**Product:** a six-axis robot arm on a pedestal, for loading lathes and mills

**Who needs it and why**
- Small machining shops load parts by hand, so spindles stand idle between parts and at night.
- They want a bench-mounted arm that two people can move between machines.

**Performance**
- Payload 5 kg including the gripper, its centre up to 100 mm in front of the tool flange.
- Reach 900 mm from shoulder axis to wrist centre.
- Travel each way: base turn 150°, shoulder 105° from upright, elbow 120° from straight, forearm roll 160°, wrist bend 100°, tool turn 300°.
- Speed: 130°/s on the three main axes, 220°/s on roll and bend, 300°/s on the tool turn.
- Repeatability 0.15 mm.

**Limits**
- Mass at most 42 kg, without cabinet.
- Fixed base, with sockets but without plugs, within 320 × 370 mm.
- A hand's 250 N at the flange, down or sideways, does no damage. A joint may give way.
- Every axis holds its load when power fails.
- None of the robot's own cables hang outside the arm, where chips and fixtures catch them.
- Indoor machine shop, 5 to 40 °C.

**Must fit**
- Our cabinet: six 200 V servo drives for 1,850 W of motors in total, 24 V for brakes.
- Our grippers: six M5 screws on a 31.5 mm circle, a 20 mm spigot, and a 5 mm pin on the same circle midway between two screws.
- A flat bench or stand.

**Volume and cost**
- 100 a year.
- Works cost of the arm at most €9,000, so tooling must pay back at this volume.

**Shop and suppliers**
- We are a jobbing machine builder with milling, turning, grinding, laser cutting, bending, welding and printing. We buy castings, forgings, extrusions, mouldings, stampings, gears, heat treatment and plating.

---

## What 5 kg at 900 mm asks of each axis

The worst pose is the arm level and straight. The flange face then lies 980 mm from the shoulder and the load's centre 1,080 mm, so the load alone asks 5 × 9.81 × 1.08 = 53 N m. I estimate another 68 N m for the arm's own weight.

| Axis | Needed, N m | Reducer rated / peak set in the cabinet, N m | Motor torque × ratio, N m | Top speed: axis, motor |
|---|---|---|---|---|
| Waist | 110, for about 11 kg m² at 10 rad/s² | 137 / 150 | 1.27 × 150 = 190 | 150°/s, 3,750 rpm |
| Shoulder | 53 + 68 = 121 | 137 / 250 | 2.39 × 180 = 430 | 150°/s, 4,500 rpm |
| Elbow | 26 + 12 = 38 | 67 / 100 | 1.27 × 150 = 190 | 180°/s, 4,500 rpm |
| Roll, bend | 5 × 9.81 × 0.18 = 8.8, plus the hand | 16 / 25 | 0.32 × 80 = 26 | 250°/s, 3,330 rpm |
| Flange | 2.5, load 50 mm off centre | 7.8 / 12 | 0.32 × 80 = 26 | 360°/s, 4,800 rpm |

The reducers set the limit everywhere, so the cabinet limits torque to what they bear. The motors may run at 5,000 rpm. Their ratings add up to 400 + 750 + 400 + 3 × 100 = 1,850 W, all that the cabinet feeds.

Repeatability calls for reducers without backlash, so all six are strain wave units. Play in the belts and mitre gears before them is divided by 80 or more.

## Where the motors go

| Choice | Taken | Alternative | Why it loses |
|---|---|---|---|
| Waist, shoulder | Motor beside a hollow reducer, joined by a belt | Motor in line | At the shoulder, 130 + 50 = 180 mm deep, against 105 mm from front cover to output face; it also blocks the cables |
| Elbow | Motor lying in the upper arm, mitre gears, long belt | Motor standing at the elbow | 121 + 40 = 161 mm across; its 1.5 kg loads the shoulder with 8 N m, not 2 |
| Wrist | Three motors in line in the forearm, nested shafts | Motors in the wrist | Motor and reducer are 70 + 26 = 96 mm long; the whole wrist is 88.5 mm along the bend axis |
| Links | Sand castings | Milled from solid; die cast | The upper arm needs a 23 kg block; dies don't pay back at 100 a year |

The whole pedestal turns, just above the plate. It houses both the waist and the shoulder motor, so neither takes room on the fixed base. The sockets must stay still, so they sit in a box on a tongue of the plate, behind the pedestal's sweep.

## Three castings that carry the arm

Pedestal, upper arm and forearm are open tubs closed by a screwed cover. Each is cast round one core, with 1° draft and walls of 4.5 to 5 mm.

Take the hand's 250 N where the upper arm becomes thin, 638 mm from the flange: 160 N m. The 4.5 mm floor alone, taken as 110 mm wide, has a modulus of 4.5 × 110² / 6 = 9,075 mm³, so it sees 18 MPa under a push down. Pushed sideways, the tub without its lid has about 8,400 mm³ and sees 19 MPa. A356-T6 yields at some 165 MPa. The walls are set by casting, not by strength.

The crossed roller bearings in the bought reducers carry the first five joints; the tool flange has one of its own.

## Driving a wrist from behind

Each 100 W motor sits in two like cups, and four tie rods draw all six cups together. The first motor turns the roll reducer directly. The second turns a tube through the first, and the third a 5 mm rod inside that tube.

Mitre gears and short 1:1 belts carry both drives on to the bend and flange reducers. A ball bearing in the opposite cheek shares the bend's load. Nothing electric passes the roll joint. In exchange, rolling and bending disturb the axes beyond, and the controller must cancel that.

## How the pieces are made

| Pieces | Material | Process |
|---|---|---|
| Pedestal, upper arm, forearm | A356, T6 | Sand cast, milled |
| Base plate | S235 | Laser cut, milled |
| Deck, motor plates | 6061 | Laser cut, bored |
| Lids, hatch, front cover | 5052 | Laser cut |
| Mitre box, roll housing, motor stand | 6061 | Milled |
| Motor cups, pulleys of the three large belts | 6061 | Turned, then milled |
| Fork, cheek, bend body, buffer housing | 7075 | Milled |
| Waist foot, nose plate, output housing, bearing cap | 7075 | Turned |
| Rotor shafts, cross shaft | 42CrMo4 | Turned |
| Small wrist shafts | Hardened shaft steel | Cut from ground bar |
| Tool flange | C45 | Turned |
| Cable sleeves | Acetal | Turned |
| Elbow guard | PETG | Printed |

The cost aim decides for sand patterns, and for flat parts cut from sheet wherever a plate will do. Motors, reducers, bearings, belts, mitre gears, foam frames and the wrist's pulleys are bought. Waist and shoulder share one reducer size, so they also share a pulley and a cable sleeve.

## Cables through turning joints

Five cables leave the sockets through a channel 32 mm wide under the plate and rise through the waist. Acetal sleeves with a 21 mm bore keep cables off the spinning input shafts at waist, shoulder and elbow. Free lengths between clamps take the twist, so there are no slip rings. A board behind the pedestal's hatch splits the encoder trunk and keeps the turn counts while power is off.

## Stops

A pin in the plate stops the waist at 171° through polyurethane springs. The upper arm lands on pads at 120.5°. A rib on the forearm meets a sleeved post just past the elbow's range.

## Assembly and service

1. Deck, waist reducer and motor stand are bolted together and go into the pedestal; a foam frame, waist foot and plate follow from below.
2. Both pedestal motors and their belts go in through the open front, the shoulder reducer from behind.
3. The upper arm is bolted on, then fitted with the elbow reducer, mitre box and belt; the forearm follows.
4. The wrist motors slide into the forearm as one cartridge. Fork, bend body and nose follow.
5. The five cables from the sockets go in with the plate; the rest of the harness is drawn in last. The front foam frame goes in, and the covers close on silicone sealant.

Slots tension the three large belts; idlers on eccentrics tension the two in the wrist. Every belt can be reached by removing covers, and at the elbow also the guard. The covers' sealant is renewed each time. The cables run through the loops of the three large belts, so they must be drawn out before one of these is changed.

## Check against the brief

Two changes named below are not yet in the model: it still has no belt-independent hold at shoulder and elbow, and still drives bend and flange by belts.

- **Payload:** to be checked again with the elbow's added hold, whose mass the shoulder carries. As drawn, rated torque is enough with the arm held level; the shoulder is closest, at an estimated 121 of 137 N m. Lifting away at 10 rad/s² takes about 110 more, so 231 of its 250 N m peak. That is too close for an estimate: the shoulder's acceleration must be set from the weighed arm.
- **Reach:** met, 556 + 344 = 900 mm.
- **Travel:** met, at 170, 120, 135, 180, 115 and 360° against 150, 105, 120, 160, 100 and 300°. Beyond about 119° the elbow end dips below bench level, so the shoulder's last degree needs a stand or a bench edge.
- **Speed:** met, as in the first table, against 130, 220 and 300°/s.
- **Repeatability:** to be tested.
- **Mass:** estimated at 38 kg without the hold still to be added, which leaves 42 − 38 = 4 kg; to be weighed with it. Two people would carry up to 42 / 2 = 21 kg each; the model has no handles, so where they hold it must still be settled.
- **Base:** met, 280 × 326 mm over the sockets, of 320 × 370. Six M8 screws hold its flat underside to a bench or stand.
- **Hand force:** to be tested. The castings bear it, but at full reach 250 × 0.98 = 245 N m exceeds the waist's 150 N m peak. Shoulder and elbow give way too. With the brakes on, the cabinet can't limit torque, and up to 245 + 121 = 366 N m could reach the shoulder's reducer, 245 the waist's, 106 + 38 = 144 the elbow's, and 20 + 9 = 29 those of roll and bend, all above the peaks in the first table. Either their limits for rare peaks are shown to be higher, or the brakes must slip first.
- **Holding without power:** not yet met. Every motor has a brake; in the wrist 0.35 × 80 = 28 N m faces about 9. The brakes sit before the belts, so a torn belt frees its axis. Arm and load could then fall on someone, so before release shoulder and elbow must get a hold that doesn't depend on a belt, and bend and flange gears in place of their belts, at a cost in room, mass and money. Where these go has still to be worked out. Brakes on the reducers' input shafts must hold at least 121 / 120 = 1.0 N m at the shoulder and 38 / 100 = 0.4 N m at the elbow, where the pulley ends 1.5 mm under the guard's roof. In the wrist, three gears of module 0.75 and 29 teeth would span the 2 × 21.75 = 43.5 mm between the shafts, but they are 23.3 mm across and the covers have room for 21.
- **Cables inside:** met for the robot's own. There are no lines for the gripper; those must run outside.
- **Cabinet:** met, six motors of 1,850 W in total at 200 V, with 24 V brakes.
- **Grippers:** met, with six M5 threads on 31.5 mm, a 20 mm recess, and a 5 mm pin hole midway between two screws. Tools with the four screws of ISO 9409-1-31.5 need an adapter.
- **Indoor shop, 5 to 40 °C:** to be tested, in coolant spray and at both temperatures. Bare lid seams and the gap between deck and pedestal, up to 82 − 74 = 8 mm wide, would leave about IP20. At lathes and mills that is too little, as coolant and fine chips would reach the 200 V parts. So two foam frames, cut 1 mm larger than the gap, close it, and a plug closes the deck's zero hole. Lids, covers, socket box, sockets and roll housing are laid on silicone sealant, which also fills the elbow's tension slots. On the bench, a bead round the plate and one under each bench screw's head keep coolant out of the cable channel. The closed arm sheds less heat, which the test at 40 °C must include.
- **Volume:** met by processes without dies.
- **Cost:** not costed. Bought parts, castings with their patterns, and shop hours must be added up against €9,000 before release. Sand casting, laser-cut plates and shared parts serve it.

One casting risk remains: a small pore may form in the upper arm's plain rim, clear of threads and seats.

design.py (build123d, millimetres) builds the pieces and their assembly, and ends with product, the parts list, where each made piece names the folder of its shop programs. Its other words: bodies: what moves as one, the first standing still; joins: how the copies of a body hold; joints: a tree, each at 0 in the pose drawn; couples: gears, screws, belts and cables; cables: drawn only; order: each copy with the way it comes from, and how far; show: about six seconds of the product at work; stands: false if it is held, hung or bolted down; mounted: what a wall, door or bench holds; yearly: how many are made in a year; spec: the ratings, loads, sizes and flows of such a product; drives: what moves each axis; tools: tool points with their payload. Part 1 of 5:

FILE: design.py
"""Six-axis loading robot, 5 kg at 900 mm: three sand-cast links, belt-driven strain wave reducers, and a wrist on nested shafts."""

import functools
import math
import re
from typing import NamedTuple

from build123d import *


# ---------------------------------------------------------------- Skeleton
SHOULDER_HEIGHT = 334
UPPER_ARM = 556
FOREARM = 344
FLANGE_REACH = 80
ARM_LEAN = 18.5  # back from upright
FOREARM_DROOP = 16.5  # below level
WRIST_BEND = 90
WAIST_RANGE, SHOULDER_RANGE, ELBOW_RANGE, BEND_RANGE = 170, 120, 135, 115  # each way

X, Y, Z = Vector(1, 0, 0), Vector(0, 1, 0), Vector(0, 0, 1)
FIT = 0.04  # comes off every pilot
DRAFT = 1
STOCK = 2  # on the machined faces of castings
LID = 3.04
EDGE = 2.5  # outside radius of castings
ROOT = 3  # inside radius of castings
PAD, PAD_SLOPE = 5, 40  # pads on a casting's floor
LEAD_IN, SEAT_LEAD_IN = 0.5, 0.4
ZERO_PIN = 6  # an axis is at zero when this pin passes both its holes, or when its two notches line up
NOTCH = (2.4, 1.5, 4)  # width, depth, length

# Metric screws: pitch, clearance hole, counterbore
METRIC = {2: (0.4, 2.4, 4.4), 2.5: (0.45, 2.9, 5), 3: (0.5, 3.4, 6), 4: (0.7, 4.5, 7.5), 5: (0.8, 5.5, 9), 6: (1, 6.6, 11), 8: (1.25, 9, 14), 10: (1.5, 11, 17)}
CAP, BUTTON, SUNK, GRUB, ROD = "ISO4762", "ISO7380", "ISO10642", "ISO4026", "ROD"
CAP_HEAD = {2.5: 4.5, 3: 5.5, 4: 7, 5: 8.5, 6: 10, 8: 13, 10: 16}
BUTTON_HEAD = {3: (5.7, 1.65), 4: (7.6, 2.2), 6: (10.5, 3.3)}
SUNK_HEAD = 2.24  # times the thread, ISO 10642
HEX_KEY = {2: 1.5, 2.5: 2, 3: 2.5, 4: 3, 5: 4, 6: 5, 8: 6, 10: 8}
WASHER = {4: (4.3, 9, 0.8), 5: (5.3, 10, 1), 6: (6.4, 12, 1.6)}
BEARING = {"695": (5, 13, 4), "6800": (10, 19, 5), "6900": (10, 22, 6), "6803": (17, 26, 5)}
SEAT = {size: outside - 0.01 for size, (_, outside, _) in BEARING.items()}  # N7, a light press in aluminium
JOURNAL = {size: d + 0.007 for size, (d, _, _) in BEARING.items()}  # k5
SLIP = 0.02  # the play where a hub slides on a shaft


class Holes(NamedTuple):
    """A pattern of like holes. spots lie on the face that they enter, out is that face's normal, sink the depth of a counterbore."""

    kind: str
    size: float
    spots: list
    out: Vector
    depth: float
    through: bool = True
    sink: float = 0

    @property
    def drill(self):
        return {"tapped": round(self.size - METRIC.get(self.size, (0,))[0], 2), "reamed": self.size, "plain": self.size}.get(self.kind) or METRIC[self.size][1]

    @property
    def drill_depth(self):
        return self.depth + 2 * METRIC[self.size][0] if self.kind == "tapped" and not self.through else self.depth


def ring_of(pitch_d, count, start=0, centre=(0, 0)):
    turns = [math.radians(start + 360 * k / count) for k in range(count)]
    return [(centre[0] + pitch_d / 2 * math.cos(t), centre[1] + pitch_d / 2 * math.sin(t)) for t in turns]


def corners(u, v, centre=(0, 0)):
    return [(centre[0] + a * u, centre[1] + b * v) for a, b in ((1, 1), (-1, 1), (-1, -1), (1, -1))]


def at_x(spots, x):
    return [Vector(x, y, z) for y, z in spots]


def at_y(spots, y):
    return [Vector(x, y, z) for x, z in spots]


def at_z(spots, z):
    return [Vector(x, y, z) for x, y in spots]


def level(z):
    return Plane.XY.offset(z)


def below(z, at=(0, 0)):
    """A face that looks down."""
    return Plane((*at, z), z_dir=-Z)


def upright(y):
    """The plane across Y that faces the front; its x and y are X and Z."""
    return Plane.XZ.offset(-y)


def across(x):
    return Plane.YZ.offset(x)


class Profile(NamedTuple):
    """Half section of a turned piece: (radius, z) corners of its outside and of its bore, both with z rising."""

    outside: list
    inside: list


def turned(outside, inside=(), edge=0.3):
    """From steps (diameter, z from, z to); a pair of diameters is a cone. Every square outer corner is chamfered."""
    def run(steps):
        points = [(d / 2, z) for size, *span in steps for d, z in zip(size if isinstance(size, tuple) else (size, size), span)]
        return [p for k, p in enumerate(points) if not k or p != points[k - 1]]

    outer, inner = run(outside), run(inside or [(0, outside[0][1], outside[-1][2])])
    loop, broken = [Vector(p) for p in outer + inner[::-1]], []
    for before, here, after in zip([loop[-1]] + loop, loop, loop[1:] + loop[:1]):
        come, go = here - before, after - here
        size = round(min(edge, 0.35 * come.length, 0.35 * go.length), 1)
        square = come.normalized().cross(go.normalized()).Z > 0.99 and here.X > 0 and size > 0
        broken.append([(round(p.X, 3), round(p.Y, 3)) for p in ((here - come.normalized() * size, here + go.normalized() * size) if square else (here,))])
    return Profile(sum(broken[: len(outer)], []), sum(broken[len(outer) :], [])[::-1])


# ---------------------------------------------------------------- Bought drives
class Servo(NamedTuple):
    frame: float
    length: float
    pilot: float
    shaft: float
    shaft_length: float
    key: float
    key_to: float
    bolt_circle: float
    bolt: float
    flange: float
    end_screw: float


SERVO_400 = Servo(60, 121, 50, 14, 30, 5, 9, 70, 5, 8, 5)
SERVO_750 = Servo(80, 130, 70, 19, 35, 6, 12, 90, 6, 10, 6)
SERVO_PILOT, SERVO_KEY, SERVO_END_THREAD = 3, (6, 26), 15
SERVO_ENCODER, SERVO_BRAKE, SERVO_STEP = 26, 24, 8
SERVO_SOCKET = (11, 6, 8)  # diameter, height, each side of the middle
KEY_CLEARANCE = 0.3


class Reducer(NamedTuple):
    """A hollow strain wave unit with its crossed roller bearing; z runs from the output face toward the input."""

    output: float
    output_length: float
    output_bolt: float
    output_circle: float
    spigot: float
    outside: float
    flange: tuple
    bolts: int
    bolt: float
    bolt_circle: float
    pilot: float
    length: float
    cup: float
    input_end: float


SIZE_32 = Reducer(76, 18, 10, 55, 113, 138, (31, 45), 12, 6, 125, 90, 50, 81, 68)
SIZE_25 = Reducer(58, 15, 8, 42, 86, 107, (26, 36), 8, 5, 96, 67, 40, 61, 52)
OUTPUT_PROUD, OUTPUT_PILOT = 2, 1.5
INPUT_D, INPUT_BORE = 38, 25
INPUT_SPOTS = ring_of(33, 4)


def output_spots(unit, centre=(0, 0)):
    return ring_of(unit.output_circle, 8, 22.5, centre)


def housing_spots(unit, centre=(0, 0)):
    return ring_of(unit.bolt_circle, unit.bolts, 180 / unit.bolts, centre)


def servo_spots(servo, centre=(0, 0)):
    return ring_of(servo.bolt_circle, 4, 45, centre)


class FlatUnit(NamedTuple):
    """A flat strain wave unit; z runs from the output face toward the input."""

    output: float
    output_spots: list
    outside: float
    proud: float
    length: float
    housing_spots: list
    cup: float


ROLL_UNIT = FlatUnit(54, ring_of(47.5, 8, 22.5), 62, 1, 26, ring_of(55, 8, 22.5), 44)
BEND_UNIT = ROLL_UNIT._replace(output=46, output_spots=ring_of(34, 4, 45), proud=1.5)
FLAT_OUTPUT, FLAT_THREAD, FLAT_WALL = 9, 7.5, 2
ROLL_HUB_D, ROLL_WAY = 22, 16
CUP_SKIN = 0.6


class Mitre(NamedTuple):
    """A straight mitre gear. tip is its outside diameter; back and fixed_at, the place of its pin, key or screw, are measured from the apex."""

    module: float
    teeth: int
    face: float
    tip: float
    bore: float
    hub: float
    back: float
    boss: float
    fixed_at: float


PIN = 5  # the wrist's small shafts
PIN_FLAT = 2
PIN_BOSS = 7
PIN_SEAT, PIN_BEARING, PIN_WAY = SEAT["695"], BEARING["695"][2], 11
CROSS_PIN = (2, 10)
BACKLASH = 0.12  # times the module
ELBOW_PINION = Mitre(1.5, 20, 6, 32.5, SERVO_400.shaft, 26, 42, 0, 17)  # the motor's shaft and key end in its hub, behind the teeth
PINION_WEB = 3
ELBOW_WHEEL = Mitre(1.5, 20, 6, 32.5, 10, 24, 23, 12.5, 17.5)
TUBE_GEAR = Mitre(1, 18, 2.5, 19.5, 10, 16, 15.5, 13, 12.5)
BEND_GEAR = TUBE_GEAR._replace(bore=PIN, hub=14, boss=PIN_BOSS)
SMALL_GEAR = Mitre(0.8, 16, 2.8, 13, PIN, 10.5, 11.5, PIN_BOSS, 9)

# ---------------------------------------------------------------- Belts and pulleys
SMALL_TEETH, LARGE_TEETH, WRIST_TEETH, IDLER_TEETH = 24, 36, 18, 20
WAIST_BELT, SHOULDER_BELT, ELBOW_BELT, WRIST_BELT = 305, 490, 800, 147
WIDE_BELT, ELBOW_BELT_WIDTH, WRIST_BELT_WIDTH = 15, 9, 6
GROOVE_D, GROOVE_DEPTH, TIP_R = 3.2, 2.15, 0.5  # the HTD 5M groove of ISO 13050
RIM, BELT_PLAY = 1.5, 0.4
WIDE_FACE, NARROW_FACE = WIDE_BELT + 2 * BELT_PLAY, 11
SMALL_RIM_D, LARGE_RIM_D = 42, 62
MOTOR_HUB_D, WAIST_HUB = 32, 8
PULLEY_WEB, PULLEY_POCKET = 4, 40
REDUCER_PULLEY_Z = 57.5


def pulley_d(teeth, pitch=5):
    return round(teeth * pitch / math.pi - {5: 1.14, 3: 0.76}[pitch], 2)


def centres(belt):
    """Centre distance at which an HTD 5M belt of that length is taut on the small and the large pulley."""
    free = belt - 5 * (SMALL_TEETH + LARGE_TEETH) / 2
    step = 5 * (LARGE_TEETH - SMALL_TEETH) / math.pi
    return round((free + math.sqrt(free**2 - 2 * step**2)) / 4, 1)


def leg(hypotenuse, other):
    return math.sqrt(hypotenuse**2 - other**2)


def groove_spots(teeth):
    return ring_of(pulley_d(teeth) - 2 * GROOVE_DEPTH + GROOVE_D, teeth)


def reducer_pulley_profile(neck, face, seat):
    """z = 0 is the rim's underside; the hub hangs below it by neck, and the input shaft ends at seat."""
    hub = [(PULLEY_POCKET + 6, -neck, 0)] if neck else []
    return turned(hub + [(LARGE_RIM_D, 0, RIM + face)], [(INPUT_D, -neck, seat), (INPUT_BORE, seat, seat + PULLEY_WEB), (PULLEY_POCKET, seat + PULLEY_WEB, RIM + face)])


def motor_pulley_profile(servo, hub):
    return turned([(MOTOR_HUB_D, -hub, 0), (SMALL_RIM_D, 0, RIM + WIDE_FACE)], [(servo.shaft, -hub, RIM + WIDE_FACE)])


REDUCER_PULLEY_SEAT = SIZE_32.input_end - REDUCER_PULLEY_Z
REDUCER_PULLEY = reducer_pulley_profile(0, WIDE_FACE, REDUCER_PULLEY_SEAT)
REDUCER_PULLEY_HOLES = Holes("clear", 3, at_z(INPUT_SPOTS, REDUCER_PULLEY_SEAT + PULLEY_WEB), Z, PULLEY_WEB)
WAIST_PULLEY_SCREW = Holes("tapped", 4, [Vector(0, MOTOR_HUB_D / 2, -WAIST_HUB / 2)], Y, 10)
SHOULDER_PULLEY_SCREW = Holes("tapped", 4, [Vector(0, pulley_d(SMALL_TEETH) / 2, RIM + WIDE_FACE / 2)], Y, 10)
END_WASHER = (28, 6.6, 3)  # screwed to the shoulder motor's shaft, so that its pulley can't leave the key
BELT_Z = REDUCER_PULLEY_Z + RIM + BELT_PLAY  # the belt's edge, from the output face
MOTOR_PULLEY_Z = BELT_Z + WIDE_BELT + BELT_PLAY + RIM

SLEEVE_D, SLEEVE_BORE, SLEEVE_COLLAR = 24, 21, (32, 3)
SLEEVE_LENGTH, ELBOW_SLEEVE_LENGTH = 77, 92
CABLE_BORE = 22
CLIP_WINDOW, CLIP_WALL, CLIP_REACH = (25, 11), 1.5, 14.5  # reach: from the wall to the window's middle
PLUG_LENGTH, ELBOW_PLUG = 20, 14
TONGUE, TERMINAL_TAIL = 0.8, 14  # of ring terminals


def sleeve_profile(length):
    collar, thick = SLEEVE_COLLAR
    return turned([(collar - 0.1, 0, thick), (SLEEVE_D, thick, length)], [(SLEEVE_BORE, 0, length)], LEAD_IN)


# ---------------------------------------------------------------- Base
PLATE = (280, 204, 12.7)
PLATE_CORNER = 3
PLATE_SEAT, PLATE_SEAT_D, PLATE_BORE = 12, 120, 80
BENCH_HOLES = Holes("counterbored", 8, at_z([(x, y) for x in (-126, 126) for y in (-86, 0, 86)], PLATE[2]), Z, PLATE[2], sink=8.2)  # ISO 4762 heads lie flush, as the pedestal sweeps over them
BENCH_DOWELS = Holes("reamed", 8, at_z([(-126, 43), (126, 43)], 0), -Z, 7, False)
FOOT_SPOTS = ring_of(100, 6)
PLATE_HOLES = BENCH_HOLES._replace(spots=at_z(FOOT_SPOTS, 0), out=-Z, depth=PLATE_SEAT)
WAIST_ZERO = (45, -62)
PLATE_ZERO = Holes("reamed", ZERO_PIN, at_z([WAIST_ZERO], PLATE[2]), Z, 8, False)
STOP_PIN, STOP_PIN_R = (12, 20), 72  # the waist's stop
STOP_PIN_HOLE = Holes("reamed", STOP_PIN[0], at_z([(0, -STOP_PIN_R)], PLATE[2]), Z, PLATE[2])

# The socket box stands on a tongue of the plate, behind the pedestal's sweep; the loom reaches it in a channel underneath
SOCKET_BOX, SOCKET_BOX_WALL, SOCKET_BOX_AT = (101.6, 63.5, 56), 3.175, (32, 170)
TONGUE_RIM = 3
SOCKET_BOX_CORNER = 2 * SOCKET_BOX_WALL
SOCKET_BOX_SPOTS = corners(45, 26)
SOCKET_LID_HOLES = Holes("clear", 4, at_z(SOCKET_BOX_SPOTS, LID), Z, LID)
SOCKET_BOX_THREADS = Holes("tapped", 4, at_z(corners(*SOCKET_BOX_SPOTS[0], SOCKET_BOX_AT), PLATE[2]), Z, PLATE[2])
POWER_SOCKET, SIGNAL_SOCKET = (40, -19, 46), (25, 27, 30)  # thread, x in the box, nut across flats
SOCKET_PITCH, SOCKET_NOSE, SOCKET_BACK, SOCKET_NUT = 1.5, 22, 10, 5
EARTH_AT = (SOCKET_BOX_AT[0] - 38, SOCKET_BOX_AT[1] - 2)
EARTH_THREAD = Holes("tapped", 4, at_z([EARTH_AT], PLATE[2]), Z, 8.5, False)
CHANNEL_WIDTH, CHANNEL_DEPTH, CHANNEL_BEND = 32, 11, 20
CHANNEL = [(0, 25), (0, 62), (SOCKET_BOX_AT[0], 108), (SOCKET_BOX_AT[0], 150)]
LOOM_WINDOW = (56, 27, 4, (SOCKET_BOX_AT[0], SOCKET_BOX_AT[1] - 15))
LOOM_COVER, LOOM_COVER_AT, LOOM_COVER_SINK = (74, 62, LID), (SOCKET_BOX_AT[0], 148), 3.1
LOOM_COVER_SPOTS = corners(31.5, 24)
LOOM_COVER_HOLES = Holes("countersunk", 3, at_z(LOOM_COVER_SPOTS, 0), -Z, LOOM_COVER[2])
LOOM_COVER_THREADS = Holes("tapped", 3, at_z(corners(*LOOM_COVER_SPOTS[0], LOOM_COVER_AT), LOOM_COVER_SINK), -Z, 6.5, False)
GRIP_Y, GRIP_LENGTH = 126, 12
LOOM = {"waist": (5, -13), "shoulder": (5, -7.2), "wrist": (7, -0.5), "elbow": (5, 6.2), "encoders": (6, 12.4)}  # each cable's diameter, and its lane in the channel
LOOM_Z = (LOOM_COVER_SINK + CHANNEL_DEPTH) / 2

# The foot and the deck lie inside the pedestal
WAIST_Z, FOOT_Z, FOOT_D = 26, 9, 116
FOOT_TOP = WAIST_Z + OUTPUT_PILOT
FOOT = turned([(PLATE_BORE - FIT, FOOT_Z, PLATE_SEAT), (FOOT_D, PLATE_SEAT, FOOT_TOP)], [(36, FOOT_Z, 22), (CABLE_BORE, 22, WAIST_Z), (SIZE_32.output, WAIST_Z, FOOT_TOP)], LEAD_IN)
FOOT_OUTPUT_HOLES = Holes("counterbored", 10, at_z(output_spots(SIZE_32), FOOT_Z), -Z, WAIST_Z - FOOT_Z, sink=10.2)
FOOT_PLATE_HOLES = Holes("tapped", 8, at_z(FOOT_SPOTS, PLATE_SEAT), -Z, FOOT_TOP - PLATE_SEAT)

DECK = (148, 186, 12)
DECK_CORNER = 9
DECK_TOP = WAIST_Z + SIZE_32.flange[0]
DECK_SPOTS = corners(63, 82)
STAND_SPOTS = [(3, -82), (20, -82)]
DECK_HOLES = Holes("clear", 8, at_z(DECK_SPOTS, -DECK[2]), -Z, DECK[2])
DECK_STAND_HOLES = Holes("clear", 6, at_z(STAND_SPOTS, -DECK[2]), -Z, DECK[2])
DECK_THREADS = Holes("tapped", 6, at_z(housing_spots(SIZE_32), 0), Z, DECK[2])
DECK_ZERO = Holes("reamed", ZERO_PIN, at_z([WAIST_ZERO], 0), Z, DECK[2])
DECK_BUSH, DECK_BUSH_SPOTS = (12, 9, 10), DECK_SPOTS[::2]  # two hollow dowels round the screws locate the pedestal
BUSH_SEAT = DECK_BUSH[2] / 2 + 0.2
BUSH_SLOT = 1  # the pedestal's second seat is so much longer toward the first, and only clocks the deck

# The waist's buffer hangs under the deck. Its dog meets the stop pin at 171 degrees and slides against one of two polyurethane springs
BUFFER_Y, BUFFER, BUFFER_FLOOR, BUFFER_SPRING = 75.5, (106, 32, 24), 4, (20, 25)
DOG, DOG_TOOTH, DOG_PLAY = (24, 26, BUFFER_SPRING[0]), (10, 16, 11), 0.2
BUFFER_SPOTS = [(-45, 0), (45, 0)]
BUFFER_THREADS = Holes("tapped", 8, at_z(BUFFER_SPOTS, 0), Z, 16, False)
DECK_BUFFER_HOLES = Holes("clear", 8, at_z([(x, BUFFER_Y) for x, _ in BUFFER_SPOTS], 0), Z, DECK[2])

WAIST_MOTOR = (-39.5, -round(leg(centres(WAIST_BELT), 39.5), 1))
WAIST_MOTOR_Z, WAIST_MOTOR_PLATE = 118, 7.94
STAND = (31, 20, WAIST_MOTOR_Z - WAIST_MOTOR_PLATE - DECK_TOP)
STAND_CENTRE = (11.5, -82)
STAND_PITCH = [(x - STAND_CENTRE[0], 0) for x, _ in STAND_SPOTS]
STAND_TOP_HOLES = Holes("tapped", 6, at_z(STAND_PITCH, STAND[2]), Z, 13, False)
STAND_FOOT_HOLES = Holes("tapped", 6, at_z(STAND_PITCH, 0), -Z, 15, False)
SLOT_TRAVEL = 4  # to tension a belt
WAIST_SLOTS = [(x - WAIST_MOTOR[0], y - WAIST_MOTOR[1]) for x, y in STAND_SPOTS]
WAIST_MOTOR_THREADS = Holes("tapped", 5, at_z(servo_spots(SERVO_400), WAIST_MOTOR_PLATE), Z, WAIST_MOTOR_PLATE)

# ---------------------------------------------------------------- Pedestal
SKIRT_Z = 14
FOOT_HALF, CHEEK_R = 89, 76
FRONT, CHEEK_BACK, BACK = -99, -28, 102
STEP_Z = 219  # at the front; the draft lowers it toward the back
WALL = 5
SIDE_LEAN = math.asin(CHEEK_R / math.hypot(FOOT_HALF, SHOULDER_HEIGHT - SKIRT_Z)) - math.atan2(FOOT_HALF, SHOULDER_HEIGHT - SKIRT_Z)
SCREW_INSET, BOSS_R, BOSS_LENGTH = 6.5, 4.5, 15  # a boss on a thin wall ends just past its thread; one over a thick floor runs down to that, and is fed from it


def pedestal_half(z):
    return FOOT_HALF + (z - SKIRT_Z) * math.tan(SIDE_LEAN)


COVER_SIDE_SPOTS = [(side * round(pedestal_half(z) - SCREW_INSET, 1), z) for z in (35, 115, 272) for side in (-1, 1)]
COVER_CROWN_SPOTS = ring_of(2 * (CHEEK_R - SCREW_INSET), 6, 30, (0, SHOULDER_HEIGHT))[:3]
COVER_SPOTS = COVER_SIDE_SPOTS + COVER_CROWN_SPOTS
COVER_EDGE = 1.5
COVER_HOLES = Holes("countersunk", 4, at_z(COVER_SPOTS, LID), Z, LID)
COVER_THREADS = Holes("tapped", 4, at_y(COVER_SPOTS, FRONT), -Y, 10, False)
DECK_BOSS, DECK_BOSS_INSET = 18, 9
DECK_BOSS_THREADS = Holes("tapped", 8, at_z(DECK_SPOTS, DECK_TOP), -Z, DECK_BOSS)
DECK_SEAL, DECK_SEAL_Z, DECK_SEAL_SPLIT = 8, DECK_TOP - 11, FRONT + BOSS_LENGTH + 1  # two foam frames close the gap round the deck; they meet behind the cover's bosses, so that each can go in
SHOULDER_SEAT, SHOULDER_WALL = -42, 12
SHOULDER_POCKET = SIZE_32.outside + 1
SHOULDER_Y = SHOULDER_SEAT + SIZE_32.flange[1]
SHOULDER_THREADS = Holes("tapped", 6, at_y(housing_spots(SIZE_32, (0, SHOULDER_HEIGHT)), SHOULDER_SEAT), Y, SHOULDER_WALL)
SHOULDER_MOTOR = (31.5, SHOULDER_HEIGHT - round(leg(centres(SHOULDER_BELT), 31.5), 1))
SHOULDER_MOTOR_Y, SHOULDER_MOTOR_PLATE = -44, 9.53
SHOULDER_HUB_LENGTH = SERVO_750.shaft_length - SHOULDER_MOTOR_Y + SHOULDER_Y - MOTOR_PULLEY_Z  # the pulley's hub ends with the shaft
SHOULDER_ZERO_R = 76
CHEEK_ZERO = Holes("reamed", ZERO_PIN, at_y([(0, SHOULDER_HEIGHT - SHOULDER_ZERO_R)], CHEEK_BACK), Y, 13, False)
HANGER_X, HANGER_Z, HANGER_RIB, HANGER_TOP = (12, 54), (223, 245), 12, 255
HANGER_SPOTS = [(x, z) for x in HANGER_X for z in HANGER_Z]
HANGER_THREADS = Holes("tapped", 5, at_y(HANGER_SPOTS, SHOULDER_MOTOR_Y), -Y, 10.5, False)
HANGER_SLOTS = [(x - SHOULDER_MOTOR[0], z - SHOULDER_MOTOR[1]) for x, z in HANGER_SPOTS]
SHOULDER_MOTOR_THREADS = Holes("tapped", 6, at_z(servo_spots(SERVO_750), SHOULDER_MOTOR_PLATE), Z, SHOULDER_MOTOR_PLATE)

# Service hatch in the back, with the encoder board behind it
HATCH_AT, HATCH_WINDOW, HATCH, HATCH_CORNER = (-33, 145), (60, 84), (76, 104), 8
HATCH_SEAT = BACK - 0.5
HATCH_SPOTS = corners(24, 46.5)
HATCH_HOLES = Holes("clear", 4, at_z(HATCH_SPOTS, 0), -Z, LID)
HATCH_THREADS = Holes("tapped", 4, at_y(corners(*HATCH_SPOTS[0], HATCH_AT), HATCH_SEAT), Y, WALL + 0.5)
BOARD = (54, 78, 1.6)
BOARD_SPOTS, BOARD_HOLE = corners(22.5, 34.5), 3.2
STANDOFF_D, STANDOFF = 4.2, 8
HOLDER_AT, HOLDER_PEG, HOLDER_PEGS = (17.8, -26), 2.6, [(-6, 2.75), (6, 49.25)]  # of the AA holder: its plus pin, and its fixing holes from there
BOARD_TRUNK, BOARD_PITCH = (-7, 28), 2
BOARD_PLUGS = [(-18 + 2 * BOARD_PITCH * k, 18 - 9 * k) for k in range(6)]

# ---------------------------------------------------------------- Upper arm: x along it, z along the joint axes
ARM_R, ARM_TAIL, ARM_HEAD = 61, 24, 8
ARM_FACE, ARM_THIN_FACE, ARM_RIM = 23, 39, 99
RAMP = (274, 342)
ARM_WALL = 4.5
SHOULDER_HUB, SHOULDER_SCREW_SEAT = 84, 30
HUB_SLAB = 70  # the floor is twice as thick from wall to wall, and so far up the arm
ARM_OUTPUT_HOLES = Holes("clear", 10, at_z(output_spots(SIZE_32), SHOULDER_SCREW_SEAT), Z, SHOULDER_SCREW_SEAT - SHOULDER_Y)
ARM_LID_SPOTS = [(x, side * (ARM_R - SCREW_INSET)) for x in range(-ARM_TAIL, 510, 106) for side in (-1, 1)] + [(-ARM_TAIL - ARM_R + SCREW_INSET, 0), (UPPER_ARM + ARM_HEAD + ARM_R - SCREW_INSET, 0)]
ARM_SHORT_BOSSES = [(x, y) for x, y in ARM_LID_SPOTS if HUB_SLAB < x < UPPER_ARM]
ARM_LID_THREADS = Holes("tapped", 4, at_z(ARM_LID_SPOTS, ARM_RIM), Z, 10, False)
ARM_LID_HOLES = Holes("countersunk", 4, at_z(ARM_LID_SPOTS, LID), Z, LID)
ARM_ZERO = Holes("reamed", ZERO_PIN, at_z([(-SHOULDER_ZERO_R, 0)], ARM_FACE), -Z, 6, False)
ELBOW_SEAT, ELBOW_SCREW_SEAT = 42, 54
ELBOW_POCKET = SIZE_25.outside + 1
ELBOW_Y = ELBOW_SEAT - SIZE_25.flange[1]
ARM_ELBOW_HOLES = Holes("clear", 5, at_z(housing_spots(SIZE_25, (UPPER_ARM, 0)), ELBOW_SCREW_SEAT), Z, ELBOW_SCREW_SEAT - ELBOW_SEAT)
RING_LENGTH = 13
ELBOW_RING = turned([(SIZE_25.outside, -RING_LENGTH, 0)], [(SIZE_25.spigot, -RING_LENGTH, 0)], 1)
RING_THREADS = Holes("tapped", 5, at_z(housing_spots(SIZE_25), 0), Z, 9.5, False)

# Shoulder stop on the step: the arm lands flat on a pad, and may squeeze it by a third before it reaches the step's eased corner
STOP_ANGLE, STOP_SQUEEZED = SHOULDER_RANGE + 0.5, SHOULDER_RANGE + 3
STOP_PAD, STOP_PAD_FROM = (24, 26, 10), 63
STOP_Y, STOP_Z, STOP_SEAT = 88.5, 213.5, 28
STOP_PITCH, STOP_SCREW_Y, STOP_GRIP, STOP_BOSS, STOP_SLAB = 7, 95, 18, 24, 14
RELIEF_ALONG, RELIEF_Y = (110, 150), 10  # the eased corners


def beside_arm(angle, along, aside):
    """(x, z) of a spot under the arm when that leans forward by the angle."""
    turn = math.radians(angle)
    return round(along * math.sin(turn) + aside * math.cos(turn), 2), round(SHOULDER_HEIGHT + along * math.cos(turn) - aside * math.sin(turn), 2)


STOP_CROWN, STOP_END = [beside_arm(STOP_ANGLE, STOP_PAD_FROM + along, ARM_R + STOP_PAD[2]) for along in (0, STOP_PAD[0])]
STOP = (2 * STOP_END[0], STOP_PAD[1], STOP_CROWN[1] - STOP_Z)
STOP_HOLES = Holes("counterbored", 6, at_z([(x, STOP_SCREW_Y - STOP_Y) for x in (-STOP_PITCH, STOP_PITCH)], STOP[2]), Z, STOP[2], sink=STOP[2] - STOP_GRIP)
STOP_THREADS = Holes("tapped", 6, at_z([(x, STOP_SCREW_Y) for x in (-STOP_PITCH, STOP_PITCH)], STOP_Z), Z, 13.5, False)

# Elbow stop: a post on the upper arm, whose polyurethane sleeve meets the ends of a rib on the forearm's back
POST_R, POST_D, POST_SEAT, POST_BOSS = 68, 24, ARM_THIN_FACE + STOCK, 34
POST_SLEEVE, POST_STRETCH, POST_TIP = (26, 12, 12), 0.4, -6.5
POST_AT = (UPPER_ARM - POST_R, 0)
ELBOW_STOP = turned([(POST_SLEEVE[1] + POST_STRETCH, POST_TIP, POST_TIP + POST_SLEEVE[2]), (POST_D - FIT, POST_TIP + POST_SLEEVE[2], POST_SEAT)], edge=LEAD_IN)
POST_THREAD = Holes("tapped", 10, [Vector(0, 0, POST_SEAT)], Z, 20, False)
ARM_POST_HOLE = Holes("clear", 10, at_z([POST_AT], ELBOW_SCREW_SEAT), Z, ELBOW_SCREW_SEAT - POST_SEAT)
STOP_RIB, STOP_RIB_HEIGHT = 10, 13
STOP_RIB_ANGLE = 180 - (ELBOW_RANGE + 1.5) - 2 * math.degrees(math.asin((POST_SLEEVE[0] + STOP_RIB) / 4 / POST_R))

# Elbow guard: a hood between the pulley and the cables, which snap into its rim
GUARD_R, GUARD_WALL, GUARD_D, GUARD_BOSS, GUARD_WELL, GUARD_GRIP = 32.5, 2, 87, 10, 7, 9
GUARD_HEIGHT = ARM_RIM + GUARD_WALL - ELBOW_SCREW_SEAT
GUARD_SPOTS = ring_of(76, 6, -30)[:3]
GUARD_HOLES = Holes("countersunk", 3, at_z(GUARD_SPOTS, GUARD_GRIP), Z, GUARD_GRIP)
GUARD_THREADS = Holes("tapped", 3, at_z([(UPPER_ARM + x, y) for x, y in GUARD_SPOTS], ELBOW_SCREW_SEAT), Z, 8.5, False)
WRIST_CABLE = (4, 3)  # power, encoder
GUARD_WAYS = [[ring_of(76, 1, angle)[0] for angle in angles] for angles in ((274, 265, 256), (306, 296, 286))]

# Elbow cap, over the cables' turn
CAP_D, CAP_BORE, CAP_HEIGHT = 102, 88, 20.5
ELBOW_CAP = turned([(CAP_D, 0, CAP_HEIGHT - 2), ((CAP_D, CAP_D - 4), CAP_HEIGHT - 2, CAP_HEIGHT)], [(CAP_BORE, 0, CAP_HEIGHT - 2.5), (0, CAP_HEIGHT - 2.5, CAP_HEIGHT)], LEAD_IN)
CAP_CIRCLE = 96
CAP_THREADS = Holes("tapped", 3, at_z(ring_of(CAP_CIRCLE, 4, 45), 0), -Z, 8, False)
LID_CAP_HOLES = Holes("countersunk", 3, at_z(ring_of(CAP_CIRCLE, 4, 45, (UPPER_ARM, 0)), 0), -Z, LID)

# Mitre box: origin at the gears' apex
MITRE_X, MITRE_Z = UPPER_ARM - centres(ELBOW_BELT), 60
BOX_MOTOR, BOX_END, BOX_WALL = -ELBOW_PINION.fixed_at - SERVO_400.shaft_length, 30, -36
BOX_HALF, BOX_FLOOR, BOX_TOP, BOX_CREST = 34, -31, 20, 30
BOX_BORE, BOX_CHAMBER, BOX_CORNER = 34, -ELBOW_WHEEL.back, 3
BOX_SEAT = BOX_CHAMBER - BEARING["6800"][2]
BOX_ANVIL_WAY = 16.5  # an anvil backs the lower bearing's inner ring, and then the shaft, through the floor; that bearing's seals keep the grease in, and the arm's pad covers the hole
BOX_SPOTS = [(-16, 27), (24, 27)]
BOX_THREADS = Holes("tapped", 6, at_z(BOX_SPOTS, BOX_FLOOR), -Z, 16, False)
BOX_MOTOR_THREADS = Holes("tapped", 5, at_x(servo_spots(SERVO_400), BOX_MOTOR), -X, 9, False)
BOX_MOTOR_THROUGH = BOX_MOTOR_THREADS._replace(spots=BOX_MOTOR_THREADS.spots[:2], depth=BOX_WALL - BOX_MOTOR, through=True)
BOX_MOTOR_BLIND = BOX_MOTOR_THREADS._replace(spots=BOX_MOTOR_THREADS.spots[2:])
BOX_CAP_SPOTS = ring_of(43, 4, 45)
BOX_CAP_THREADS = Holes("tapped", 3, at_z(BOX_CAP_SPOTS, BOX_TOP), Z, 7, False)
BOX_GREASE = Holes("tapped", 5, [Vector(BOX_END, 0, 0)], X, BOX_END - BOX_BORE / 2 + 1)
BOX_PAD = (85, 78)
BOX_SLOT_SEAT = ARM_FACE + 1.5
BOX_CAP_D, BOX_CAP_TOP, BOX_CAP_Z = 52, 24.5, 16.8
BOX_CAP_SEAT = BOX_CAP_Z + BEARING["6900"][2]
BOX_CAP = turned([(BOX_BORE - FIT, BOX_CAP_Z, BOX_TOP), (BOX_CAP_D, BOX_TOP, BOX_CAP_TOP)], [(SEAT["6900"], BOX_CAP_Z, BOX_CAP_SEAT), (18.5, BOX_CAP_SEAT, BOX_CAP_TOP)])
BOX_CAP_HOLES = Holes("countersunk", 3, at_z(BOX_CAP_SPOTS, BOX_CAP_TOP), Z, BOX_CAP_TOP - BOX_TOP)
O_RING_CORD, O_RING_GROOVE = 1, (0.78, 1.3)  # depth, width
BOX_CAP_GROOVE = (BOX_BORE - 2 * O_RING_GROOVE[0], 18.1, 18.1 + O_RING_GROOVE[1])
WHEEL_FRONT = -11.7
CROSS_D, CROSS_END = ELBOW_WHEEL.bore, 38
WHEEL_SEAT = CROSS_D + 0.02  # p6, so that the key doesn't work loose as the load reverses
CROSS_SHAFT = turned([  # the wheel is shut in between the shoulder and the lower bearing, which takes its thrust
    (JOURNAL["6800"], BOX_SEAT + 0.5, BOX_CHAMBER), ((JOURNAL["6800"], WHEEL_SEAT), BOX_CHAMBER, BOX_CHAMBER + 1), (WHEEL_SEAT, BOX_CHAMBER + 1, WHEEL_FRONT), (12, WHEEL_FRONT, BOX_CAP_Z),
    (JOURNAL["6900"], BOX_CAP_Z, BOX_CAP_SEAT), ((JOURNAL["6900"], CROSS_D - SLIP), BOX_CAP_SEAT, BOX_CAP_TOP), (CROSS_D - SLIP, BOX_CAP_TOP, CROSS_END),
])
KEY, KEY_FLOOR = (3, 8), CROSS_D / 2 - 1.8  # DIN 6885 A 3 x 3 x 8
KEY_TOP, KEYS_Z = KEY_FLOOR + KEY[0], (-ELBOW_WHEEL.fixed_at, CROSS_END - RIM - NARROW_FACE / 2)
CROSS_PULLEY = turned([(SMALL_RIM_D, 0, RIM + NARROW_FACE)], [(CROSS_D, 0, RIM + NARROW_FACE)])
CROSS_PULLEY_SCREW = Holes("tapped", 4, [Vector(pulley_d(SMALL_TEETH) / 2, 0, RIM + NARROW_FACE / 2)], X, pulley_d(SMALL_TEETH) / 2 - 4.5)
ELBOW_BELT_Z = MITRE_Z + CROSS_END - RIM - 0.5 - ELBOW_BELT_WIDTH
ELBOW_PULLEY_Z = ELBOW_BELT_Z - 0.5 - RIM
ELBOW_PULLEY_SEAT = ELBOW_Y + SIZE_25.input_end - ELBOW_PULLEY_Z
ELBOW_PULLEY = reducer_pulley_profile(6 - ELBOW_PULLEY_SEAT, NARROW_FACE, ELBOW_PULLEY_SEAT)
ELBOW_PULLEY_HOLES = Holes("clear", 3, at_z(INPUT_SPOTS, ELBOW_PULLEY_SEAT + PULLEY_WEB), Z, PULLEY_WEB)

# ---------------------------------------------------------------- Forearm: x along it, z toward the lid
FORE_R, FORE_TIP = 54.5, 40.6
FORE_FACE, FORE_RIM = 8, 73
FORE_LENGTH, FORE_END = 244, 280
ROLL_Z = 42
FORE_LEAN = math.asin(FORE_R / math.hypot(FORE_LENGTH, FORE_TIP)) - math.atan2(FORE_TIP, FORE_LENGTH)
FORE_END_WALL, FORE_GATE = 14, 28.5
ELBOW_HUB, FORE_SCREW_SEAT = 66, 12
FORE_OUTPUT_HOLES = Holes("clear", 8, at_z(output_spots(SIZE_25), FORE_SCREW_SEAT), Z, FORE_SCREW_SEAT + ELBOW_Y)
FORE_INSET, FORE_BOSS_R = 5, 4


def forearm_half(x):
    return FORE_TIP + (FORE_LENGTH - x) * math.tan(FORE_LEAN)


FORE_LID_SPOTS = [(x, side * round(forearm_half(x) - FORE_INSET, 1)) for x in (12, 114, 216) for side in (-1, 1)] + [(FORE_INSET - FORE_R, 0)]
FORE_LID_THREADS = Holes("tapped", 3, at_z(FORE_LID_SPOTS, FORE_RIM), Z, 8, False)
FORE_LID_HOLES = Holes("countersunk", 3, at_z(FORE_LID_SPOTS, LID), Z, LID)
LID_SLOT, LID_SLOT_X = (36, 8), 114  # gives a key the way to the flange rod's set screw
CARTRIDGE_SPOTS, DOWEL_SPOTS = corners(22, 34), [(0, -34), (0, 34)]
DOWEL = (4, 12)
DIAMOND_LAND, DIAMOND_WAIST = 1, 3  # a round dowel locates the roll housing and a diamond pin clocks it, so their distance may be 0.08 out
FORE_END_THREADS = Holes("tapped", 5, at_x([(y, ROLL_Z - x) for x, y in CARTRIDGE_SPOTS], FORE_LENGTH), X, 11, False)
FORE_END_DOWELS = Holes("reamed", DOWEL[0], at_x([(y, ROLL_Z - x) for x, y in DOWEL_SPOTS], FORE_LENGTH), X, 7, False)

# Roll housing, the forearm's end: z along the roll axis from its rear face
ROLL_HOUSING = (68, 80, FORE_END - FORE_LENGTH)
ROLL_SEAT = ROLL_HOUSING[2] + ROLL_UNIT.proud - ROLL_UNIT.length
ROLL_THROAT = 42
ROLL_HOUSING_HOLES = Holes("counterbored", 5, at_z(CARTRIDGE_SPOTS, ROLL_HOUSING[2]), Z, ROLL_HOUSING[2], sink=16)
ROLL_UNIT_HOLES = Holes("counterbored", 3, at_z(ROLL_UNIT.housing_spots, 0), -Z, ROLL_SEAT, sink=5)
TIE_SPOTS = corners(23, 23)
TIE_THREADS = Holes("tapped", 4, at_z(TIE_SPOTS, 0), -Z, 7.5, False)
ROLL_DOWELS = Holes("reamed", DOWEL[0], at_z(DOWEL_SPOTS, 0), -Z, 6, False)
ROLL_GREASE = Holes("tapped", 5, [Vector(ROLL_HOUSING[0] / 2, 0, 6.5)], X, (ROLL_HOUSING[0] - ROLL_THROAT) / 2 + 0.5)

# The three wrist motors stand in line, each in two like cups: z = 0 is a cup's front face
CUP_LENGTH, CUP_SQUARE, CUP_D, CUP_SPIGOT = 35, 56, 74, 1.5
STATOR_D, STATOR_BORE, STATOR_Z = 50, 30, (-31, -9)
CUP_WALL, CUP_LIP = -7, -2
BEARING_RELIEF = 23.5  # clears the inner ring of a 6803
MOTOR_CUP = turned([(CUP_D, -CUP_LENGTH, 0), (STATOR_D - FIT, 0, CUP_SPIGOT)], [(STATOR_D, -CUP_LENGTH, STATOR_Z[1]), (44, STATOR_Z[1], CUP_WALL), (SEAT["6803"], CUP_WALL, CUP_LIP), (BEARING_RELIEF, CUP_LIP, CUP_SPIGOT)])
CUP_NOTCH = (14, 18)
CUP_EARTH = Holes("tapped", 3, [Vector(CUP_SQUARE / 2, 13.5, CUP_WALL / 2)], X, 6.5, False)  # used on the last cup only
CUP_TIE_HOLES = Holes("clear", 4, at_z(TIE_SPOTS, -CUP_LENGTH), -Z, CUP_LENGTH)
BRAKE_SPOTS = ring_of(33, 3, 30)
CUP_BRAKE_THREADS = Holes("tapped", 2.5, at_z(BRAKE_SPOTS, CUP_SPIGOT), Z, CUP_SPIGOT - CUP_WALL)
BRAKE_D, BRAKE_LENGTH, ENCODER_D, ENCODER_LENGTH = 39, 13, 43, 5
ROTOR_NOSE_D, ROTOR_NOSE, ROTOR_SEAT_D, ROTOR_JOURNAL = 16, 8, 20, BEARING["6803"][0]
BRAKE_Z = CUP_WALL - CUP_LENGTH - BRAKE_LENGTH
ENCODER_Z = BRAKE_Z - ENCODER_LENGTH
ROTOR_TAIL = ENCODER_Z - 1
DISC_D, DISC_Z = 27, (BRAKE_Z + 3, BRAKE_Z + 6)
LUG_R, LUG_HALF, STATOR_LUG, BRAKE_LUG = 29.9, 6, 10, 2.5
LEAD_R = 29.1  # the motors' flat leads lie between the cups and the lid
NOSE_FLAT, TAIL_FLAT = 7.4, 7.9
ROTOR_SOCKET = -6  # how deep tube and rod sit
ROTOR_SCREW = Holes("tapped", 3, [Vector(ROTOR_NOSE_D / 2, 0, ROTOR_NOSE / 2)], X, 6.5)
TIE_ENGAGED, TIE_NUT = 7, (7, 3.2)
TIE_ROD = 6 * CUP_LENGTH + TIE_ENGAGED + 5


def rotor_shaft_profile(bores):
    rear, lead, journal, tail = CUP_LIP - CUP_LENGTH, CUP_WALL - CUP_LENGTH, JOURNAL["6803"], ROTOR_JOURNAL - SLIP
    steps = [(tail, ROTOR_TAIL, lead - 2), ((tail, journal), lead - 2, lead), (journal, lead, rear), (ROTOR_SEAT_D - SLIP, rear, CUP_WALL)]
    return turned(steps + [(journal, CUP_WALL, 0), (ROTOR_NOSE_D - SLIP, 0, ROTOR_NOSE)], bores)


def coupling_profile(way, socket, flat):
    """A rotor shaft, bored for the broach that cuts its D-shaped socket; a wide cone leads the tube or rod in."""
    pilot, mouth = 2 * flat - 0.2, min(socket + 3, 12)
    drill_point, cone = ROTOR_SOCKET - (way - pilot) / 2 / math.tan(math.radians(70)), ROTOR_NOSE - (mouth - pilot) / 2
    return rotor_shaft_profile([(way, ROTOR_TAIL, drill_point), ((way, pilot), drill_point, ROTOR_SOCKET), (pilot, ROTOR_SOCKET, cone), ((pilot, mouth), cone, ROTOR_NOSE)])


TUBE_D, TUBE_BORE, TUBE_END_D, TUBE_FLAT = 11.1, 6.35, 10, 4.6
ROLL_SHAFT_BORE = 12.2
ROLL_SHAFT = rotor_shaft_profile([(ROLL_SHAFT_BORE, ROTOR_TAIL, ROTOR_NOSE)])
TUBE_COUPLING, ROD_COUPLING, SOCKET_PLAY = (10.5, TUBE_END_D, TUBE_FLAT), (8, PIN, PIN_FLAT), 0.03

# ---------------------------------------------------------------- Wrist: origin at its centre, x along the roll axis, z along the bend axis
COLLAR_D = 62
COLLAR_BACK = FORE_END + ROLL_UNIT.proud - FOREARM
COLLAR_FRONT, COLLAR_RELIEF = COLLAR_BACK + 5, COLLAR_BACK + 7
FORK_SPIGOT_D, FORK_SPIGOT = 28, 2
DRUM_R, DRUM_Z, FORK_TOP, FORK_FOOT = 34, 13.5, 39, -19.5  # a straight driver passes under the drum to the collar's screws
NECK_HALF, NECK_FRONT_HALF, NECK_ROOT, DRUM_ROOT = 14, 16, 4.1, 6
NECK_FRONT = -BEND_UNIT.outside / 2 - 0.5
WRIST_EDGE, FORK_EDGE = 1.5, 0.8
CROSS_X = COLLAR_BACK - FORK_SPIGOT + BEARING["6900"][2] + TUBE_GEAR.back  # the upright shafts in the neck
NECK_BORE, NECK_BORE_TOP, HUB_WAY, ROD_CAP_BORE = 20, 11, 15, 16
BEND_OUTPUT_Z = 9
BEND_UNIT_TOP = BEND_OUTPUT_Z + BEND_UNIT.length
BEARING_SUNK = 1  # under the faces that the belts run on
FORK_HOLES = Holes("clear", 4, at_x([p for p in ROLL_UNIT.output_spots if abs(p[0]) > abs(p[1])], COLLAR_FRONT), X, COLLAR_FRONT - COLLAR_BACK)
IDLER_SPOT = BEND_UNIT.housing_spots[4]
FORK_UNIT_HOLES = Holes("countersunk", 3, at_z([p for p in BEND_UNIT.housing_spots if p != IDLER_SPOT], FORK_TOP), Z, FORK_TOP - BEND_UNIT_TOP)
FORK_IDLER_HOLE = FORK_UNIT_HOLES._replace(kind="clear", spots=at_z([IDLER_SPOT], FORK_TOP))
BELT_COVER_SPOTS = [(17, 0), (-17, 2)]
FORK_COVER_THREADS = Holes("tapped", 3, at_z(BELT_COVER_SPOTS, FORK_TOP), Z, FORK_TOP - BEND_UNIT_TOP)
CHEEK_SPOTS = [(CROSS_X + x, side * y) for x, y in ((8, 11.5), (-9, 10.5)) for side in (-1, 1)]
FORK_CHEEK_THREADS = Holes("tapped", 4, at_z(CHEEK_SPOTS, FORK_FOOT), -Z, 8.5, False)
LOW_CHEEK_R, LOW_CHEEK_HALF, LOW_CHEEK_Z, CHEEK_CORNER = 29, 16, -28.5, 2
TRUNNION_Z = (-25, -20)
TRUNNION_TIP_D = 16.5
CHEEK_HOLES = Holes("counterbored", 4, at_z(CHEEK_SPOTS, LOW_CHEEK_Z), -Z, FORK_FOOT - LOW_CHEEK_Z, sink=4.5)
CHEEK_THREADS = Holes("tapped", 3, at_z([(x, -y) for x, y in (*BELT_COVER_SPOTS, IDLER_SPOT)], LOW_CHEEK_Z), -Z, FORK_FOOT - LOW_CHEEK_Z)
BEND_ZERO = (0, -20)
CHEEK_BEND_ZERO = Holes("reamed", 4, at_z([BEND_ZERO], LOW_CHEEK_Z), -Z, FORK_FOOT - LOW_CHEEK_Z)

# The rod's bearing sits in a cap on the neck's front: z runs forward from there
ROD_CAP, ROD_CAP_SPIGOT, ROD_CAP_LEAD_IN = (31, 17, 4.5), 1.5, 0.3
ROD_CAP_SEAT = CROSS_X + SMALL_GEAR.back + PIN_BEARING - NECK_FRONT
ROD_CAP_SPOTS = [(-11.5, 0), (11.5, 0)]
ROD_CAP_HOLES = Holes("countersunk", 3, at_z(ROD_CAP_SPOTS, ROD_CAP[2]), Z, ROD_CAP[2])
FORK_CAP_THREADS = Holes("tapped", 3, at_x(ROD_CAP_SPOTS, NECK_FRONT), X, 6.5, False)

# The wrist's belts: z = 0 is the face that they run over. Each drops on slack, as its pulleys have no outer flange;
# then a flanged idler goes in, whose eccentric takes up any length from 145.9 to 147.6
PULLEY_FLANGE, WRIST_PULLEY, FLANGE_RISE = (0.3, 1), 7.6, 1.4
PULLEY_MIDDLE = (PULLEY_FLANGE[1] + WRIST_PULLEY) / 2
IDLER_BORE, IDLER_HUB, IDLER_TOP, THROW = 8, (9.6, 6.2), 8.2, 1
IDLER_AT = (IDLER_SPOT[0] + THROW, IDLER_SPOT[1])
ECCENTRIC = turned([(IDLER_BORE - SLIP, 0.1, IDLER_HUB[1]), (10.5, IDLER_HUB[1], IDLER_TOP)])
ECCENTRIC_HOLE = Holes("countersunk", 3, [Vector(-THROW, 0, IDLER_TOP)], Z, IDLER_TOP)
TOMMY_HOLE = Holes("plain", 1.5, [Vector(3.7, 0, IDLER_TOP)], Z, 1.5, False)
BELT_COVER_R, IDLER_COVER_R, BELT_COVER_TIP, BELT_COVER_ISLAND = 12.5, 14, 6, 3
BELT_COVER_HEIGHT, BELT_COVER_WALL, BELT_COVER_EDGE = 10.5, 2, 2  # the upper one stands high on the size 17 unit
BELT_COVER_HOLES = Holes("countersunk", 3, at_z(BELT_COVER_SPOTS, BELT_COVER_HEIGHT), Z, BELT_COVER_HEIGHT)

BEND_R, BEND_FOOT, BEND_TOP = 25.5, -19, BEND_OUTPUT_Z + 1
SNOUT_HALF, SNOUT, SNOUT_ROOT = 16, DRUM_R + 1, 6
BEND_BORE, SNOUT_PILOT_END = 16, 9

BEND_HOLES = Holes("counterbored", 4, at_z(BEND_UNIT.output_spots, BEND_FOOT), -Z, BEND_OUTPUT_Z - BEND_FOOT, sink=4.2)
BODY_BEND_ZERO = CHEEK_BEND_ZERO._replace(spots=at_z([BEND_ZERO], BEND_FOOT), depth=6, through=False)
NOSE_SPOTS = corners(5, 11.5)
SNOUT_THREADS = Holes("tapped", 4, at_x([(y, x) for x, y in NOSE_SPOTS], SNOUT), X, 9, False)

# Nose: z along the flange axis from the wrist centre
NOSE_D, NOSE_FLOOR, NOSE_SEAM, CAP_SEAM, NOSE_SHOULDER, NOSE_PILOT = 78, 39, 44, 49, 53, 55
NOSE_WAY = (SMALL_GEAR.back + PIN_BEARING, NOSE_FLOOR - PIN_BEARING)
NOSE_PLATE = turned(
    [(BEND_BORE - FIT, SMALL_GEAR.back, SNOUT), ((52, NOSE_D), SNOUT, 40), (NOSE_D, 40, NOSE_SEAM)],
    [(PIN_SEAT, SMALL_GEAR.back, NOSE_WAY[0]), (PIN_WAY, *NOSE_WAY), (PIN_SEAT, NOSE_WAY[1], NOSE_FLOOR), (NOSE_PILOT, NOSE_FLOOR, NOSE_SEAM)],
)
NOSE_PLATE_HOLES = Holes("countersunk", 4, at_z(NOSE_SPOTS, NOSE_FLOOR), Z, NOSE_FLOOR - SNOUT)
NOSE_RIM_SPOTS = ring_of(68, 6)
NOSE_PLATE_THREADS = Holes("tapped", 3, at_z(NOSE_RIM_SPOTS, NOSE_SEAM), Z, 6.5)
SPLINE_D, SPLINE_Z, SPLINE_SPOTS = 50, (41, 47), ring_of(44, 6, 30)  # size 14 gear set
FLEX_D, FLEX_BOSS, FLEX_SPOTS, FLEX_BORE = 36, 2.4, ring_of(17, 6, 30), 11
ROLLER, ROLLER_Z, ROLLER_LAND = (40, 51), (66.5, 71.5), 47.5  # crossed roller bearing
NIP = 0.1  # is left open under the bearing cap and under the clamp washer, so that their screws clamp the rings
BOSS_D, BOSS_END = 59, 76.5
SEAL = (45, 52, 4)  # the flange's shaft seal
HOUSING_FOOT = NOSE_FLOOR + 0.5
OUTPUT_HOUSING = turned(
    [(NOSE_PILOT - FIT, HOUSING_FOOT, NOSE_SEAM), (NOSE_D, NOSE_SEAM, CAP_SEAM - NIP), (ROLLER[1] - FIT, CAP_SEAM - NIP, ROLLER_Z[0])],
    [(SPLINE_D, HOUSING_FOOT, SPLINE_Z[1]), (38, SPLINE_Z[1], ROLLER_Z[0] - 3), (ROLLER_LAND, ROLLER_Z[0] - 3, ROLLER_Z[0])],
)
BEARING_CAP = turned(
    [(NOSE_D, CAP_SEAM, NOSE_SHOULDER - WRIST_EDGE), ((NOSE_D, NOSE_D - 2 * WRIST_EDGE), NOSE_SHOULDER - WRIST_EDGE, NOSE_SHOULDER), (BOSS_D, NOSE_SHOULDER, BOSS_END)],
    [(ROLLER[1], CAP_SEAM, ROLLER_Z[1]), (ROLLER_LAND, ROLLER_Z[1], BOSS_END - SEAL[2]), (SEAL[1], BOSS_END - SEAL[2], BOSS_END)],
)
HOUSING_GROOVE = (NOSE_PILOT - 2 * O_RING_GROOVE[0], 41, 41 + O_RING_GROOVE[1])
HOUSING_HOLES = Holes("clear", 3, at_z(NOSE_RIM_SPOTS, NOSE_SEAM), -Z, CAP_SEAM - NIP - NOSE_SEAM)
BEARING_CAP_HOLES = Holes("countersunk", 3, at_z(NOSE_RIM_SPOTS, NOSE_SHOULDER), Z, NOSE_SHOULDER - CAP_SEAM)
HOUSING_SPLINE_THREADS = Holes("tapped", 3, at_z(SPLINE_SPOTS, SPLINE_Z[1]), -Z, 7, False)
CLAMP_D, CLAMP = 43.5, 1.9
CLAMP_Z = ROLLER_Z[0] - CLAMP
CLAMP_HOLES = Holes("clear", 4, at_z(FLEX_SPOTS, 0), -Z, CLAMP)
FLANGE_D, FLANGE_BACK = 58, BOSS_END + 0.5
